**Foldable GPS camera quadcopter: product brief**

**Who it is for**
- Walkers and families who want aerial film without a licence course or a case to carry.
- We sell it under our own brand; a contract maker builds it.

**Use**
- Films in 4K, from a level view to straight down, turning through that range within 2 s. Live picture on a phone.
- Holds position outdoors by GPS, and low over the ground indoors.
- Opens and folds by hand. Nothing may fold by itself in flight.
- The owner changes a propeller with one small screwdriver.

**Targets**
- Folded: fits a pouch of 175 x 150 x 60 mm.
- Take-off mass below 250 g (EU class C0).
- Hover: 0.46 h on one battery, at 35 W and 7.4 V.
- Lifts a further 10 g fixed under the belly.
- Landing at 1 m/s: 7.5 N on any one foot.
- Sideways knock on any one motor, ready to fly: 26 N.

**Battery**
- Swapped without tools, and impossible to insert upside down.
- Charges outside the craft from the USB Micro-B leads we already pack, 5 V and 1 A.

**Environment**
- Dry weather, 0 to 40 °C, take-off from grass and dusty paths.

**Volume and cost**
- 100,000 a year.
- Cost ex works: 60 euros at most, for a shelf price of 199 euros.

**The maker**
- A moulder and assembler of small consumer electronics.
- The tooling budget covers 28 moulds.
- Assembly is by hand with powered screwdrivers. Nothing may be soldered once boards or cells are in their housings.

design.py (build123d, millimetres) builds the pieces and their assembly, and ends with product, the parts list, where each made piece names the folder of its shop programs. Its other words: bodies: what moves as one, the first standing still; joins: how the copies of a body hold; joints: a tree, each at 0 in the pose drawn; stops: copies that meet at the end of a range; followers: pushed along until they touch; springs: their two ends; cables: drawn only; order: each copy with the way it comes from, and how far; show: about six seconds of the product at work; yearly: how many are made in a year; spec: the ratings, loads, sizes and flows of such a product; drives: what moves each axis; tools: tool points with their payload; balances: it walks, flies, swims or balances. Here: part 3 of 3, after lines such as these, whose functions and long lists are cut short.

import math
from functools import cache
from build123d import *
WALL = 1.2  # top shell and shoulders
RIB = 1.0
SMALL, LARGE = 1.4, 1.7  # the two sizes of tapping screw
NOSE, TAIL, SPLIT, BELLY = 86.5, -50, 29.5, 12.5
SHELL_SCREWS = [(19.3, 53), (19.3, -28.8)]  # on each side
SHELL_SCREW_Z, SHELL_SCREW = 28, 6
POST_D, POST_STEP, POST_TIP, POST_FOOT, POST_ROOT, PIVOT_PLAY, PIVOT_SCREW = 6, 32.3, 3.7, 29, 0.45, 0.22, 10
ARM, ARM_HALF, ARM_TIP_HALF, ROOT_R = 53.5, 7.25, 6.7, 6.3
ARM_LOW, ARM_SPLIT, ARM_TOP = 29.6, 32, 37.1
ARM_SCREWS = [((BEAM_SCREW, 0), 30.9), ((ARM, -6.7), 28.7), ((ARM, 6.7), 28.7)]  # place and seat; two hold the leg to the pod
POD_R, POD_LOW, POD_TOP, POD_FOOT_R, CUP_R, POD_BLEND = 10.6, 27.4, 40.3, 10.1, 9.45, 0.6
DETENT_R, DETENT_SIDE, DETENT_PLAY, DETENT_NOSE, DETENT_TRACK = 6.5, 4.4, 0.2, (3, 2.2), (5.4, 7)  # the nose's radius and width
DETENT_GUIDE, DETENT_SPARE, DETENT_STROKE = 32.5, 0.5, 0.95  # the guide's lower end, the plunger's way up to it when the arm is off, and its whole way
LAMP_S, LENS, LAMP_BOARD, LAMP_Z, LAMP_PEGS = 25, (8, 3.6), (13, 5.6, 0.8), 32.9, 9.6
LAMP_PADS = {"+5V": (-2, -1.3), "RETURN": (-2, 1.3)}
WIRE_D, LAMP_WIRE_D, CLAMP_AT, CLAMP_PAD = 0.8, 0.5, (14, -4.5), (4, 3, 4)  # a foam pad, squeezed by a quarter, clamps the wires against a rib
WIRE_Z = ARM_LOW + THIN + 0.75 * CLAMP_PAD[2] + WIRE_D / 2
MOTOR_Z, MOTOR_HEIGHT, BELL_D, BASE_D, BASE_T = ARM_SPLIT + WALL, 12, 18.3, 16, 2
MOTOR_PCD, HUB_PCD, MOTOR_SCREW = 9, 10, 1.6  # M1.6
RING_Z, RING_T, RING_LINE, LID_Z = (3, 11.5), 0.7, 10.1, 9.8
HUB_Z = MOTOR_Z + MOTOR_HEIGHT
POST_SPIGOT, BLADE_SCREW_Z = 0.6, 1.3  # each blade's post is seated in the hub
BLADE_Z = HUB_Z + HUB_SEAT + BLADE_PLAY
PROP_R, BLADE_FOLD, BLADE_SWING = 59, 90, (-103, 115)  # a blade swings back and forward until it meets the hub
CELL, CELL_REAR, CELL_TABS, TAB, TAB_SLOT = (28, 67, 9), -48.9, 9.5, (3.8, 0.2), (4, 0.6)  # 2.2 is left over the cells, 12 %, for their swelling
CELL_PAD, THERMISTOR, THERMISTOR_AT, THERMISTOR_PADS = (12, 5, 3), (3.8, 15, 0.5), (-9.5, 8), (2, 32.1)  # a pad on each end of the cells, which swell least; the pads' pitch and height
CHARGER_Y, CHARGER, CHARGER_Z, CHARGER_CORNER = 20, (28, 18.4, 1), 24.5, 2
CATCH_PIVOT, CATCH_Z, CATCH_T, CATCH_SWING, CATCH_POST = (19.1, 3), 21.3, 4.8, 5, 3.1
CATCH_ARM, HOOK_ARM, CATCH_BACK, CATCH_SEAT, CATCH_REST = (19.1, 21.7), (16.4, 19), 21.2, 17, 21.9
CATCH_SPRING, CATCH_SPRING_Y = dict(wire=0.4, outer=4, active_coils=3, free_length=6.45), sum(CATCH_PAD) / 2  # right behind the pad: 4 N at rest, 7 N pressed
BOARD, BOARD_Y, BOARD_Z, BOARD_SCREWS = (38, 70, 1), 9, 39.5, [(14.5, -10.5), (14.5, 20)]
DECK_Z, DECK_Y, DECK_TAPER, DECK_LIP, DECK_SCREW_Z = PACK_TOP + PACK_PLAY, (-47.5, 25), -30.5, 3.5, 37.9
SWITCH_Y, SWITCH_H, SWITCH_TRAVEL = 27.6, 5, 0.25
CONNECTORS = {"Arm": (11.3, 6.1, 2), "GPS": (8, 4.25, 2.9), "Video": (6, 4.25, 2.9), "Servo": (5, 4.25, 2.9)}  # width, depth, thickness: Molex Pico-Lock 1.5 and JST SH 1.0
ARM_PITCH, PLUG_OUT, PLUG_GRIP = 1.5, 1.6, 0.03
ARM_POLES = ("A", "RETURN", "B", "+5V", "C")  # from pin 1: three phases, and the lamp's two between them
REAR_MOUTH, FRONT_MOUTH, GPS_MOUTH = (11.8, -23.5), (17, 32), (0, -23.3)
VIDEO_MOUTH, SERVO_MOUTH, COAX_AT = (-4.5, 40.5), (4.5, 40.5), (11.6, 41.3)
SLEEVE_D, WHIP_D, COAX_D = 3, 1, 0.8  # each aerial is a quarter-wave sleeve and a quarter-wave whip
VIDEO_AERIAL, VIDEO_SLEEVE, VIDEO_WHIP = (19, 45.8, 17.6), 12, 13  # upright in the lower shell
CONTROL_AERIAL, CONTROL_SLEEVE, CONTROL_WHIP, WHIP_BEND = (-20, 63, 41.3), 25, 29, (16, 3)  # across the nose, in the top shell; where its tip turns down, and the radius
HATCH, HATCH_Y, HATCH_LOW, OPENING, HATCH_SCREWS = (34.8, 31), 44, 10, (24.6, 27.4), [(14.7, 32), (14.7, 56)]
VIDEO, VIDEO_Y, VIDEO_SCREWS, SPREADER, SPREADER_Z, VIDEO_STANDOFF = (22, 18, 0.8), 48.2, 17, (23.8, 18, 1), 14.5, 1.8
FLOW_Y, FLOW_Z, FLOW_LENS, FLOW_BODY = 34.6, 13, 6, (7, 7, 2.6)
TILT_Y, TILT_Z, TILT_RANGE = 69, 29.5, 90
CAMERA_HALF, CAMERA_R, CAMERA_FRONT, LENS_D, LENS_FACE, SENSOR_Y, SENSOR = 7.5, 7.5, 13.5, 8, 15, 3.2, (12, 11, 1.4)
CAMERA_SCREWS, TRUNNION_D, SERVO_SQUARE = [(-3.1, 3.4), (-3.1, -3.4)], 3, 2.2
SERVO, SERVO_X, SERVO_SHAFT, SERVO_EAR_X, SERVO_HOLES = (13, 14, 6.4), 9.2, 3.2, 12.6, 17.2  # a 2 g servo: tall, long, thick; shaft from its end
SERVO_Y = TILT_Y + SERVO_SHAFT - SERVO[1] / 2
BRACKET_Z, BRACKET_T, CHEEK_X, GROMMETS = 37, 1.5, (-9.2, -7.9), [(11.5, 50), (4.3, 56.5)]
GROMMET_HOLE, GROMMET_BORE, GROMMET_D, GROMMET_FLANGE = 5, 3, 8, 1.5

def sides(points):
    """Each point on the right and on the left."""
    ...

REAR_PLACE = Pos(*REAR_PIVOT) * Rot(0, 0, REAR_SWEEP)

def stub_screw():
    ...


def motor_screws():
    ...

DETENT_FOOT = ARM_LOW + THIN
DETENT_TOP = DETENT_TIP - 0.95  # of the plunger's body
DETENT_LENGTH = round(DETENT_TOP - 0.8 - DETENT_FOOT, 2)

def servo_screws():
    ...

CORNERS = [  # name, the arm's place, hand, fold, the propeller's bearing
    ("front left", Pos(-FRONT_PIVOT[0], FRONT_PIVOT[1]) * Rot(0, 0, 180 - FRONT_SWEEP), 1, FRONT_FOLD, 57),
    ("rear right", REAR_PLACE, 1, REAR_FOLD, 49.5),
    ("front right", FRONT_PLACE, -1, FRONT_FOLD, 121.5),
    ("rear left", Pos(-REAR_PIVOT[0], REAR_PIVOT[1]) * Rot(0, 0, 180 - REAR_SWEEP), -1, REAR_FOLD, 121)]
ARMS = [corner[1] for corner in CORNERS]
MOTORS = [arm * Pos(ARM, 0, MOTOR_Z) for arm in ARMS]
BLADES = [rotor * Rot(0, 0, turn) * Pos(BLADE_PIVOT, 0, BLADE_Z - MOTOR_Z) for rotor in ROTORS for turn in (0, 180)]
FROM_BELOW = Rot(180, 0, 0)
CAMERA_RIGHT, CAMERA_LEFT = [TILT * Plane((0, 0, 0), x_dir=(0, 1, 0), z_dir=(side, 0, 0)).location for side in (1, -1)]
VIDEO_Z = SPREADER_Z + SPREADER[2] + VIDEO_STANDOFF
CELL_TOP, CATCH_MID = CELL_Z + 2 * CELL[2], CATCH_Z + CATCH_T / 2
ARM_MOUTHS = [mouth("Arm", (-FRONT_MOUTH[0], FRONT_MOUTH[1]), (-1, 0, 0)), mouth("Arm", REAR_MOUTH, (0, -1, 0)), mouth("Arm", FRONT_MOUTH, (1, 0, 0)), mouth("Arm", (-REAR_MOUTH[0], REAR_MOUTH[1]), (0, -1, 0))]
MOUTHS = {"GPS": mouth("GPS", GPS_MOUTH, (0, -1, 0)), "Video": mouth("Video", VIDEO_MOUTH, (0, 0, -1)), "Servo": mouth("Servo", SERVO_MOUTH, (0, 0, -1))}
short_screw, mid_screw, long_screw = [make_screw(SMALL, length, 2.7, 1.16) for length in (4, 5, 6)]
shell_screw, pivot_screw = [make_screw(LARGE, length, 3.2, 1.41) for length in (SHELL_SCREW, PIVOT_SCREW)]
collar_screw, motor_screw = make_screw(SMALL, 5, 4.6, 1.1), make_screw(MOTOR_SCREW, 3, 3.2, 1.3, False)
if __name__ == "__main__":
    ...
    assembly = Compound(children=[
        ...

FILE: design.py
        *[place * Pos(0, 0, HUB_Z + BLADE_SCREW_Z - BLADE_Z) * FROM_BELOW * short_screw for place in BLADES],  # Blade screw
        *[arm * Pos(*at, seat) * FROM_BELOW * short_screw for arm in ARMS for at, seat in ARM_SCREWS],  # Arm screw
        *[arm * Pos(0, 0, POST_FOOT - RIB) * FROM_BELOW * pivot_screw for arm in ARMS],  # Pivot screw
        *[Pos(*at, SHELL_SCREW_Z) * FROM_BELOW * shell_screw for at in sides(SHELL_SCREWS + [stub_screw()])],  # Shell screw
        *[Pos(*at, DECK_SCREW_Z) * FROM_BELOW * long_screw for at in sides(BOARD_SCREWS)],  # Board screw
        *[Pos(*at, BELLY - WALL) * FROM_BELOW * short_screw for at in sides(HATCH_SCREWS)],  # Belly screw
        *[Pos(*at, VIDEO_Z + VIDEO[2]) * long_screw for at in sides([(VIDEO_SCREWS / 2, VIDEO_Y)])],  # Video screw
        *[Pos(*at, BRACKET_Z - GROMMET_FLANGE) * FROM_BELOW * collar_screw for at in sides(GROMMETS)],  # Grommet screw
        *[Pos(*at, CATCH_Z + CATCH_T + 0.15) * collar_screw for at in sides([CATCH_PIVOT])],  # Catch screw
        *[CAMERA_LEFT * Pos(*at, WALL) * mid_screw for at in CAMERA_SCREWS],  # Camera screw
        *[Pos(SERVO_EAR_X + 1, y, TILT_Z) * Rot(0, 90, 0) * short_screw for y in servo_screws()],  # Servo screw
    ])


# ======================================================================= cables
def xyz(point):
    return [round(v, 3) for v in Vector(point)]


def cable(d, colour, corners):
    """A cable along straight runs between (body, point), with a bend of three and a half diameters at each corner."""
    spots = [Vector(point) for _, point in corners]
    ways = [(b - a).normalized() for a, b in zip(spots, spots[1:])]
    through = [[corners[0][0], xyz(spots[0]), xyz(ways[0])]]
    for (body, _), spot, before, after in zip(corners[1:], spots[1:], ways, ways[1:]):
        reach = max(3.5 * d * math.tan(math.radians(before.get_angle(after)) / 2), 0.5)
        through += [[body, xyz(spot - before * reach), xyz(before)], [body, xyz(spot + after * reach), xyz(after)]]
    return {"d": d, "finish": f"{colour} rubber", "through": [*through, [corners[-1][0], xyz(spots[-1]), xyz(ways[-1])]]}


def arm_wires(name, place, hand, socket):
    """Three phases of 26 AWG and two lamp wires of 32 AWG, in FEP: along the arm, under its root, through the shoulder to their plug.
    The wave in the shoulder is the 10 mm that folding winds round the post."""
    arm, side, wires = f"{name} arm", math.copysign(1, place.position.X), []
    at = lambda s, t, z: (place * Pos(s, t * hand, z)).position
    for pin, pole in enumerate(ARM_POLES):
        end = (socket * Pos((2 - pin) * ARM_PITCH, 0, PLUG_OUT)).position
        lane = hand * (2 - pin)  # the wires lie side by side in the order of their poles, the lamp's on top
        t, lift = CLAMP_AT[1] + 0.41 * lane, 0.65 * (pole in LAMP_PADS)
        if lift:
            s, pad_t = LAMP_S + LAMP_PADS[pole][0], hand * LAMP_PADS[pole][1]
            run = [(arm, at(s, pad_t, LAMP_Z + LAMP_BOARD[2])), (arm, at(s - 3, pad_t - 1, 35.1)), (arm, at(16, t, WIRE_Z + lift))]
        else:
            run = [(arm, at(ARM - 5, 0.45 * lane, 34.3)), (arm, at(ARM - 10, 0.45 * lane, 34.3)), (arm, at(36, t, WIRE_Z))]
        run += [(arm, at(11, t, WIRE_Z + lift)), ("frame", at(-3, t, 28.25 + lift)), ("frame", at(-7.5, t, 28.25 + lift))]
        if name.startswith("front"):
            x = 22.9 + 0.8 * lane
            run += on_frame(at(-12.5, t, 37.2 + lift), (side * (x + 1.4), 47.5 - 0.6 * lane, 26.5 + lift), (side * (x + 0.9), 39.5, end.Z), (side * x, end.Y, end.Z), end)
        else:
            run += on_frame(at(-13.5, t, 37.2 + lift), at(-21, t + 8, 27.2 + lift), at(-28, 1.3 + 0.9 * lane, 37.1), at(-35.5, 1.3 + 0.9 * lane, 37.4), (end.X, -34.3 + 0.3 * lane, end.Z), end)
        wires.append(cable(LAMP_WIRE_D if lift else WIRE_D, ("black", "black", "white", "red", "grey")[pin], run))
    return wires


def on_frame(*points):
    return [("frame", point) for point in points]


PLUG_Z = BOARD_Z - CONNECTORS["Video"][1] - PLUG_OUT
VIDEO_TOP = VIDEO_Z + VIDEO[2]


# ======================================================================= the product
def copies(name, count, first=1):
    return [f"{name}-{first + k}" for k in range(count)]


def made(name, material, finish, **more):
    return {name: {"folder": name.lower().replace(" ", "_"), "material": material, "finish": finish, **more}}


def bought(name, sold_as, material, finish, grams, **more):
    return {name: {"bought": sold_as, "material": material, "finish": finish, "grams": grams, **more}}


def tapped(places, top, bottom):
    return [{"male": False, "d": MOTOR_SCREW, "pitch": 0.35, "from": [x, y, top], "to": [x, y, bottom]} for x, y in places]


GREY, BLACK = "#47474a plastic", "#222224 plastic"
MOTOR = "brushless outrunner motor 1405, 2400 KV, 7.4 V 4 A, shaft 2"
SERVO_NAME = "hobby servo 2 g, 5 V, 0.03 N m, with its lead"
SWITCH = "tactile switch 6 x 6 x 5, surface mount, 1.6 N"
COLLAR = dict(bought="washer-head tapping screw 1.4 x 5", material="steel", finish="blackened steel", grams=0.15, threads=[{"male": True, "d": SMALL, "pitch": -0.63, "from": [0, 0, 0], "to": [0, 0, -5]}])
pieces = {}
for name in ("Top shell", "Lower shell", "Fork cover A", "Fork cover B", "Arm top A", "Arm top B", "Arm bottom A", "Arm bottom B", "Battery case", "Battery lid", "Battery tail"):
    pieces |= made(name, "ABS", GREY)
for name in ("Battery deck", "Battery catch", "Camera bracket", "Right camera half", "Left camera half"):
    pieces |= made(name, "ABS", BLACK)
for name, finish in (("Hub", BLACK), ("Hub cap", GREY), ("Blade A", GREY), ("Blade B", GREY)):
    pieces |= made(name, "PA6-GF30", finish)
for name in ("Main board", "Charging board", "Green lamp board", "Red lamp board"):
    pieces |= made(name, "FR4", "green")

for entry in (
        made("Belly cover", "PC", GREY), made("Foot", "TPE", "black rubber"), made("Lamp lens", "PC", "clear"), made("Heat spreader", "aluminium 6063-T6", "black anodised"), made("Detent plunger", "acetal (POM)", "black plastic"),
        made("Detent spring", "spring steel", "steel"), made("Catch spring", "spring steel", "steel"),
        made("Cell pad", "foam", "black foam"), made("GPS tape", "foam", "grey foam"), made("Barometer foam", "foam", "black foam"), made("Wire clamp pad", "foam", "black foam"),
        bought("Motor base", MOTOR, "aluminium", "black anodised", 1.1, threads=tapped([(x - ARM, y) for x, y in motor_screws()], 0, BASE_T)),
        bought("Motor stator", MOTOR, "electrical steel", "steel", 2.2), bought("Motor winding", MOTOR, "copper", "copper", 1.3), bought("Motor bearing", MOTOR, "bearing steel", "steel", 0.2),
        bought("Motor bell", MOTOR, "aluminium", "black anodised", 0.9, threads=tapped([(0, -HUB_PCD / 2), (0, HUB_PCD / 2)], MOTOR_HEIGHT, LID_Z)),
        bought("Motor ring", MOTOR, "steel", "chrome", 2.2), bought("Motor magnets", MOTOR, "neodymium", "nickel", 1.6), bought("Motor shaft", MOTOR, "hardened steel", "steel", 0.3), bought("Motor clip", MOTOR, "spring steel", "blackened steel", 0.02),
        bought("Cell", "lithium polymer pouch cell 902867, 3.7 V, 2200 mAh, 10 C, with tabs", "lithium polymer", "aluminium", 34),
        bought("Thermistor", "film thermistor NTC 100k, with leads", "plastic", "#b5762a plastic", 0.05),
        bought("Battery socket", "battery blade socket with funnels, 4 poles at 3 mm, 15 A", "PA6-GF30", BLACK, 0.8), bought("Battery plug", "battery blade plug, 4 poles at 3 mm, 15 A", "PA6-GF30", BLACK, 1.1),
        bought("Power switch body", SWITCH, "PA6", "black plastic", 0.25), bought("Power switch button", SWITCH, "acetal", "grey plastic", 0.03),
        bought("Arm socket", "Molex Pico-Lock 1.5 socket, 5 poles, 3.5 A", "PA6", "white plastic", 0.15), bought("Arm plug", "Molex Pico-Lock 1.5 plug, 5 poles, 3.5 A", "PA6", BLACK, 0.1),
        *[bought(f"{kind} {part}", f"JST SH 1.0 {part}, {poles} poles, 1 A", "PA6", "white plastic", 0.08) for kind, poles in (("GPS", 6), ("Video", 4), ("Servo", 3)) for part in ("socket", "plug")],
        bought("Aerial socket", "U.FL coaxial socket", "brass", "gold", 0.02), bought("Aerial plug", "U.FL coaxial plug", "brass", "gold", 0.04),
        bought("Video aerial", "sleeve aerial 5 GHz, 25 long, with coaxial lead", "brass", "brass", 0.4), bought("Control aerial", "sleeve aerial 2.4 GHz, 54 long, with coaxial lead", "brass", "brass", 0.7),
        bought("GPS module", "GPS and compass module 18 x 18 x 6, 3.3 V 0.15 W", "ceramic", "#c9b79a plastic", 4.9),
        bought("Video module", "Wi-Fi video board 5 GHz, 5 V 1.5 W, with temperature sensor", "FR4", "#1f4f8a plastic", 2.4), bought("Thermal pad", "thermal pad 10 x 10 x 1", "silicone", "grey rubber", 0.2),
        bought("Flow camera", "optical-flow camera module, 42 deg view, with flat cable", "plastic", BLACK, 0.3), bought("Camera module", "camera module 4K, 120 deg lens, with flat cable", "plastic", "#101418 plastic", 1.6),
        bought("Servo case", SERVO_NAME, "plastic", "#2a3f7a plastic", 1.9), bought("Servo output", SERVO_NAME, "acetal", "white plastic", 0.1),
        bought("Grommet", "rubber grommet for a 5 mm hole, 5 x 3, 1.5 mm panel", "rubber", "black rubber", 0.19, flexible=True),
        {"Grommet screw": COLLAR, "Catch screw": COLLAR},
        # the M1.6 screws are bought with a thread-locking patch
        {f"{name} screw": {"bought": size, "finish": "blackened steel"} for size, names in (
            ("ISO7045 M1.6x3", ("Motor", "Hub")), ("TAPPING 1.4x4", ("Blade", "Arm", "Belly", "Servo")), ("TAPPING 1.4x5", ("Camera",)),
            ("TAPPING 1.4x6", ("Board", "Video")), ("TAPPING 1.7x6", ("Shell",)), ("TAPPING 1.7x10", ("Pivot",))) for name in names}):
    pieces |= entry

ABOVE, BELOW = [0, 0, 1], [0, 0, -1]
CAMERA_PARTS = ["Right camera half-1", "Left camera half-1", "Camera module-1", *copies("Camera screw", 2)]
BATTERY_PARTS = ["Battery case-1", "Battery lid-1", "Battery tail-1", *copies("Cell", 2), *copies("Cell pad", 2), "Thermistor-1", "Charging board-1", "Battery socket-1"]
bodies = {"frame": ["Top shell-1", "Lower shell-1"], "camera": [*CAMERA_PARTS, "Servo output-1"], "battery": BATTERY_PARTS, "switch button": ["Power switch button-1"]}
joins, joints, stops, followers, springs, drives, cables, groups, folded, spin = [], [], [], [], [], [], [], [], {}, {}


def put(names, way, travel=20, **more):
    return {"put": [names] if isinstance(names, str) else names, "from": xyz(way), "travel": travel, **more}


for k, (name, place, hand, fold, bearing) in enumerate(CORNERS):
    n, letter, pair = k + 1, "AB"[k // 2], k % 2 + 1
    top, bottom, lamp = f"Arm top {letter}-{pair}", f"Arm bottom {letter}-{pair}", f"{('Green', 'Red')[k % 2]} lamp board-{k // 2 + 1}"
    fixed = [f"Motor base-{n}", f"Motor stator-{n}", f"Motor winding-{n}", *copies("Motor bearing", 2, 2 * k + 1)]
    turning = [f"Motor {part}-{n}" for part in ("bell", "ring", "magnets", "shaft", "clip")]
    motor_set, arm_set, hub_set, blade_set = [copies(f"{kind} screw", count, count * k + 1) for kind, count in (("Motor", 4), ("Arm", len(ARM_SCREWS)), ("Hub", 2), ("Blade", 2))]
    blades, plunger_name = copies(f"Blade {letter}", 2, 2 * pair - 1), f"Detent plunger-{n}"
    arm, rotor, detent, axis = f"{name} arm", f"{name} rotor", f"{name} detent", [0, 0, hand]
    bodies[arm] = [top, bottom, f"Foot-{n}", f"Lamp lens-{n}", lamp, f"Wire clamp pad-{n}", f"Detent spring-{n}", *fixed, *motor_set, *arm_set]
    bodies[detent], bodies[rotor] = [plunger_name], [*turning, f"Hub-{n}", f"Hub cap-{n}", *hub_set, *blade_set]
    joins += [[f"Foot-{n}", bottom, "snap"], [f"Wire clamp pad-{n}", bottom, "glue"], [f"Arm socket-{n}", "Main board-1", "solder"],
              [f"Arm plug-{n}", f"Arm socket-{n}", "press"]]  # the plug is held by its latch and its contacts' springs
    # to fold, the hub is set square to the arm and both blades are laid back along it
    along = place.x_axis.direction
    off = (bearing - math.degrees(math.atan2(along.Y, along.X))) % 360
    folded[name] = {rotor: round(hand * (90 - off % 180), 1)}
    for b, blade_name in enumerate(blades):
        body = f"{name} blade {b + 1}"
        bodies[body], folded[name][body] = [blade_name], hand * BLADE_FOLD * (1 if (off + 180 * b) % 360 < 180 else -1)
        joints.append({"name": body, "type": "hinge", "on": rotor, "moves": body, "at": xyz(BLADES[2 * k + b].position), "axis": axis, "range": list(BLADE_SWING), "holds_by": "load"})
    joints += [
        {"name": f"{name} fold", "type": "hinge", "on": "frame", "moves": arm, "at": xyz((place * Pos(0, 0, ARM_SPLIT)).position), "axis": axis, "range": [0, fold], "after": folded[name], "holds_by": [plunger_name, "Top shell-1"]},
        {"name": detent, "type": "slide", "on": arm, "moves": detent, "at": xyz((place * Pos(DETENT_R, 0, DETENT_TOP)).position), "axis": BELOW, "range": [-DETENT_SPARE, DETENT_STROKE - DETENT_SPARE]},
        {"name": rotor, "type": "hinge", "on": arm, "moves": rotor, "at": xyz(MOTORS[k].position), "axis": axis}]
    stops += [{"joint": f"{name} fold", "at": angle, "between": [top, "Top shell-1"]} for angle in (0, fold)]
    followers.append({"joint": detent, "between": [plunger_name, "Top shell-1"], "toward": -1})
    springs.append({"copy": f"Detent spring-{n}", "from": [arm, xyz((place * Pos(DETENT_R, 0, DETENT_FOOT)).position)], "to": [detent, xyz((place * Pos(DETENT_R, 0, DETENT_FOOT + DETENT_LENGTH)).position)]})
    # 4 mN m an ampere and 14,000 rpm lightly loaded; with its propeller it hovers at 8,000 rpm and gives 1.3 N at 12,000
    drives.append({"joint": rotor, "by": [f"Motor stator-{n}", f"Motor magnets-{n}"], "rated": 0.008, "peak": 0.014, "speed": 84000})
    cables += arm_wires(name, place, hand, ARM_MOUTHS[k])
    spin[rotor] = folded[name][rotor]
    groups += [
        {"group": f"{name} leg", "steps": [{"put": [bottom]}, put(f"Foot-{n}", BELOW), put(f"Lamp lens-{n}", ABOVE), put(lamp, ABOVE), put(f"Wire clamp pad-{n}", ABOVE)]},
        {"group": arm, "steps": [{"put": [top]}, put(fixed + turning, ABOVE), put(motor_set, BELOW), put(plunger_name, BELOW), put(f"Detent spring-{n}", BELOW), put(f"@{name} leg", BELOW), put(arm_set, BELOW)]},
        {"group": f"{name} propeller", "steps": [{"put": [f"Hub cap-{n}"]}, put(blades, BELOW), put(f"Hub-{n}", BELOW), put(blade_set, BELOW)]}]

for n, (side, (x, y)) in enumerate(zip(("right", "left"), sides([CATCH_PIVOT])), 1):
    catch_name, sign = f"{side} catch", math.copysign(1, x)
    bodies[catch_name] = [f"Battery catch-{n}"]
    joints.append({"name": catch_name, "type": "hinge", "on": "frame", "moves": catch_name, "at": [x, y, CATCH_MID], "axis": [0, 0, -sign], "range": [0, CATCH_SWING]})
    stops += [{"joint": catch_name, "at": angle, "between": [f"Battery catch-{n}", "Lower shell-1"]} for angle in (0, CATCH_SWING)]
    springs.append({"copy": f"Catch spring-{n}", "from": ["frame", [sign * CATCH_SEAT, CATCH_SPRING_Y, CATCH_MID]], "to": [catch_name, [sign * CATCH_BACK, CATCH_SPRING_Y, CATCH_MID]]})

RELEASED = {"right catch": CATCH_SWING, "left catch": CATCH_SWING}
joints += [
    {"name": "camera tilt", "type": "hinge", "on": "frame", "moves": "camera", "at": [0, TILT_Y, TILT_Z], "axis": [1, 0, 0], "range": [-TILT_RANGE, 0]},
    {"name": "battery", "type": "slide", "on": "frame", "moves": "battery", "at": [0, 0, CATCH_MID], "axis": [0, -1, 0], "range": [0, 80], "comes_out": True, "after": RELEASED, "holds_by": ["Battery catch-1", "Battery case-1"]},
    {"name": "power switch", "type": "slide", "on": "frame", "moves": "switch button", "at": [0, SWITCH_Y, BOARD_Z + BOARD[2] + SWITCH_H], "axis": BELOW, "range": [0, SWITCH_TRAVEL]}]
stops.append({"joint": "battery", "at": 0, "between": ["Battery case-1", "Lower shell-1"]})
drives.append({"joint": "camera tilt", "by": ["Servo case-1", "Servo output-1"], "rated": 0.015, "peak": 0.03, "speed": 60})
joins += [
    *[[f"{kind} socket-1", "Main board-1", "solder"] for kind in ("GPS", "Video", "Servo", "Aerial")],
    *[[f"{kind} plug-1", f"{kind} socket-1", "press"] for kind in ("GPS", "Video", "Servo", "Aerial")],  # held by their contacts' springs
    ["Battery plug-1", "Main board-1", "solder"], ["Power switch body-1", "Main board-1", "solder"], ["Battery socket-1", "Charging board-1", "solder"],
    *[[cell_name, "Charging board-1", "solder"] for cell_name in copies("Cell", 2)],
    ["Barometer foam-1", "Top shell-1", "glue"], ["GPS tape-1", "Top shell-1", "glue"], ["GPS module-1", "GPS tape-1", "glue"],  # self-adhesive foam
    ["Cell-1", "Battery case-1", "glue"], ["Cell-2", "Cell-1", "glue"], *[[name, "Cell-2", "glue"] for name in ("Cell pad-1", "Cell pad-2", "Thermistor-1")],  # double-sided tape
    ["Battery lid-1", "Battery case-1", "weld"], ["Battery tail-1", "Battery case-1", "weld"],  # ultrasonic
    ["Thermal pad-1", "Heat spreader-1", "glue"],  # it only clings by its tacky face, and the screws squeeze it
    ["Flow camera-1", "Belly cover-1", "glue"], ["Video aerial-1", "Lower shell-1", "glue"], ["Control aerial-1", "Top shell-1", "glue"],
    *[[grommet_name, "Camera bracket-1", "snap"] for grommet_name in copies("Grommet", 4)]]

# Rails and what they feed:
#   7.4 V, 4.7 A in hover and 15 A at most: two cells -> tabs -> 20 A fuse and protection on the charging board -> blade socket and plug -> main switch (two transistors) -> plane of the main board.
#     Four three-phase bridges -> Pico-Lock plugs -> three wires through each hinge -> motors. Each bridge returns through a shunt; its controller holds the current
#     to 3.5 A, which is 2.9 A in each wire, and to 1 A in braking, and stops a blocked motor. No brakes or encoders: they run on back voltage.
#   5 V, 0.6 A: step-down converter behind the main switch.
#     -> video lead -> video module -> flat cables -> camera and flow camera; -> servo lead -> tilt servo; -> two wires through each hinge -> lamps, 10 mA each.
#   3.3 V, 0.15 A: regulator after the 5 V -> processor, motor controllers, inertial sensor, barometer, radio; -> GPS lead -> GPS and compass.
#   Charging, with the battery taken out: USB 5 V 1 A -> step-up charger with balancing on the charging board; two leads -> thermistor on the upper cell.
#   Landing: the processor reads the pack's charge from its voltage at switch-on, takes off what is drawn, and lands the craft with a tenth of a full charge left.
#   Stop: the power button turns the main switch on, and the processor holds it. A press of about two seconds needs no firmware: it resets the motor controllers,
#     whose gates are pulled off, and breaks the hold, so that everything is cut from the battery as the button is let go. The button carries no motor current.
cables += [
    cable(0.6, "white", on_frame((0, GPS_MOUTH[1] - PLUG_OUT, 38.05), (0, -30, 37.2), (0, -37, 37.2), (0, -37, 39.8))),
    cable(0.6, "orange", on_frame((*SERVO_MOUTH, PLUG_Z), (*SERVO_MOUTH, 31), (10, 46, 31.6), (15.5, 49, 31.4), (15.5, SERVO_Y - SERVO[1] / 2, 31.4))),
    cable(0.3, "brown", on_frame((2, FLOW_Y, FLOW_Z + FLOW_BODY[2]), (2, FLOW_Y, VIDEO_TOP + 0.6), (2, VIDEO_Y - 8.5, VIDEO_TOP + 0.6))),
    cable(COAX_D, "grey", on_frame((-COAX_AT[0] - 3.2, COAX_AT[1], BOARD_Z - 1.75), (-18.6, COAX_AT[1], BOARD_Z - 1.75), (-16.7, 49, BOARD_Z - 1.75), (-16.7, 57, BOARD_Z - 1.75),
                                   (-24, 57, 39.5), (-24, *CONTROL_AERIAL[1:]), CONTROL_AERIAL)),
    # the three leads of the video module each have a loop of 35 mm or more: they are plugged in with the belly cover held 25 mm away
    cable(0.6, "white", on_frame((*VIDEO_MOUTH, PLUG_Z), (*VIDEO_MOUTH, 30.5), (-19, 33, 29), (-19, 47, 26), (VIDEO_MOUTH[0], VIDEO_Y - 6.5, 25.6), (VIDEO_MOUTH[0], VIDEO_Y - 6.5, VIDEO_TOP + 4.25))),
    cable(0.3, "brown", [("camera", (0, TILT_Y + SENSOR_Y, TILT_Z)), ("camera", (0, TILT_Y - CAMERA_R - 1, TILT_Z)), *on_frame((0, 35, 30), (0, 35, 23.5), (0, VIDEO_Y + 7, 23.5), (0, VIDEO_Y + 7, VIDEO_TOP + 1.2))]),
    cable(COAX_D, "grey", on_frame(VIDEO_AERIAL, (*VIDEO_AERIAL[:2], 14.6), (13.2, VIDEO_AERIAL[1], 14.6), (13.2, 44, 21), (14, 31, 22), (9, 31, 28), (8.5, VIDEO_Y + 5.5, 26), (8.5, VIDEO_Y + 5.5, VIDEO_TOP + 2.3))),
    *[cable(0.3, "black", [("battery", point) for point in ((x, THERMISTOR_AT[1] + THERMISTOR[1] / 2, CELL_TOP + 0.25), (x, CELL_REAR + CELL[1] + 0.3, CELL_TOP + 0.25), (x, CHARGER_Y, THERMISTOR_PADS[1]))])
      for x in (THERMISTOR_AT[0] + side * THERMISTOR_PADS[0] / 2 for side in (-1, 1))]]

NAMES = [corner[0] for corner in CORNERS]
order = [
    *groups,
    {"group": "main board", "steps": [
        {"put": ["Main board-1"]}, put(["Power switch body-1", "Power switch button-1"], ABOVE), put("Battery plug-1", BELOW),
        put([*copies("Arm socket", 4), "GPS socket-1", "Video socket-1", "Servo socket-1", "Aerial socket-1"], BELOW)]},
    {"group": "camera", "steps": [{"put": ["Right camera half-1"]}, put("Camera module-1", (-1, 0, 0)), put("Left camera half-1", (-1, 0, 0)), put(copies("Camera screw", 2), (-1, 0, 0))]},
    {"group": "camera mount", "steps": [
        {"put": ["Camera bracket-1"]}, put(copies("Grommet", 4), ABOVE), {"put": ["@camera"], "path": [[1.3, 0, 0], [0, 0, -25]]},
        put(["Servo case-1", "Servo output-1"], (1, 0, 0)), put(copies("Servo screw", 2), (1, 0, 0))]},
    {"group": "lower shell", "steps": [
        {"put": ["Lower shell-1"]}, put(copies("Battery catch", 2), ABOVE), put(copies("Catch screw", 2), ABOVE), put(copies("Catch spring", 2), ABOVE), put("Video aerial-1", ABOVE)]},
    {"group": "belly", "steps": [
        {"put": ["Belly cover-1"]}, put("Flow camera-1", ABOVE), put("Heat spreader-1", ABOVE), put("Thermal pad-1", ABOVE), put("Video module-1", ABOVE), put(copies("Video screw", 2), ABOVE)]},
    {"group": "cells", "steps": [  # they are soldered to their board in the open, and go into the case with it
        {"put": ["Charging board-1"]}, put("Battery socket-1", (0, 1, 0)), put("Cell-1", (0, -1, 0)), put("Cell-2", (0, -1, 0)), put(["Thermistor-1", *copies("Cell pad", 2)], ABOVE)]},
    {"group": "battery", "steps": [{"put": ["Battery case-1"]}, put("@cells", ABOVE, 25), put("Battery lid-1", ABOVE), put("Battery tail-1", (0, -1, 0))]},
    {"put": ["Top shell-1"]}, put(["GPS tape-1", "Barometer foam-1", "Control aerial-1"], BELOW, 25), put("GPS module-1", BELOW, 25),
    put("@main board", BELOW, 25), put("Aerial plug-1", BELOW),
    *[step for k, name in enumerate(NAMES) for step in (put(f"@{name} arm", BELOW, 30), put(f"Fork cover {'AB'[k // 2]}-{k % 2 + 1}", BELOW), put(f"Pivot screw-{k + 1}", BELOW))],
    *[{"put": [plug], "path": [xyz(place.z_axis.direction * (CONNECTORS[plug.split()[0]][1] - 1.4)), [0, 0, -20]]} for plug, place in [*zip(copies("Arm plug", 4), ARM_MOUTHS), ("GPS plug-1", MOUTHS["GPS"])]],
    put("Battery deck-1", BELOW), put(copies("Board screw", 4), BELOW),
    put("@camera mount", BELOW, 25), put(copies("Grommet screw", 4), BELOW), put(["Servo plug-1", "Video plug-1"], BELOW),
    put("@battery", (0, -1, 0), 85),
    put("@lower shell", BELOW, 25), put(copies("Shell screw", 6), BELOW, 25),
    put("@belly", BELOW), put(copies("Belly screw", 4), BELOW),
    *[put(f"@{name} propeller", ABOVE) for name in NAMES], put(copies("Hub screw", 8), ABOVE)]

blades_back = {joint: angle for name in NAMES for joint, angle in folded[name].items() if "blade" in joint}
folds = lambda end, share: {f"{name} fold": share * fold for name, _, _, fold, _ in CORNERS if name.startswith(end)}
turns = lambda count: {rotor: rest + 360 * count for rotor, rest in spin.items()}

product = {
    "name": "Folding GPS camera quadcopter",
    "yearly": 100000,
    "pieces": pieces, "bodies": bodies, "joins": joins, "joints": joints, "stops": stops, "followers": followers, "springs": springs,
    "drives": drives, "cables": cables, "order": order, "balances": True,
    "tools": [{"on": "Belly cover-1", "at": [0, HATCH_Y - HATCH[1] / 2 + 1.5, HATCH_LOW], "payload_kg": 0.01}],
    "show": [
        {"move": {**turns(4), "camera tilt": -TILT_RANGE}, "seconds": 1.5, "steady": True},
        {"move": {**turns(8), "camera tilt": 0}, "seconds": 1.5, "steady": True},
        {"move": blades_back, "seconds": 0.6},
        {"move": folds("rear", 1), "seconds": 0.8},
        {"move": folds("front", 1), "seconds": 0.8},
        {"move": folds("front", 0), "seconds": 0.5},
        {"move": folds("rear", 0), "seconds": 0.5},
        {"move": dict.fromkeys(blades_back, 0), "seconds": 0.4}],
    "spec": {"grams": 249.5, "volts": 7.4, "watts": 35, "run_hours": 0.46, "loads": [
        {"on": "Foot-2", "newtons": 7.5, "way": ABOVE},  # a foot's share of a landing at 1 m/s
        {"on": "Arm top A-2", "newtons": 26, "way": xyz(-REAR_PLACE.y_axis.direction), "at": xyz((REAR_PLACE * Pos(ARM, POD_R, ARM_TOP)).position)}]},  # a knock that drives an arm onto its open stop
}
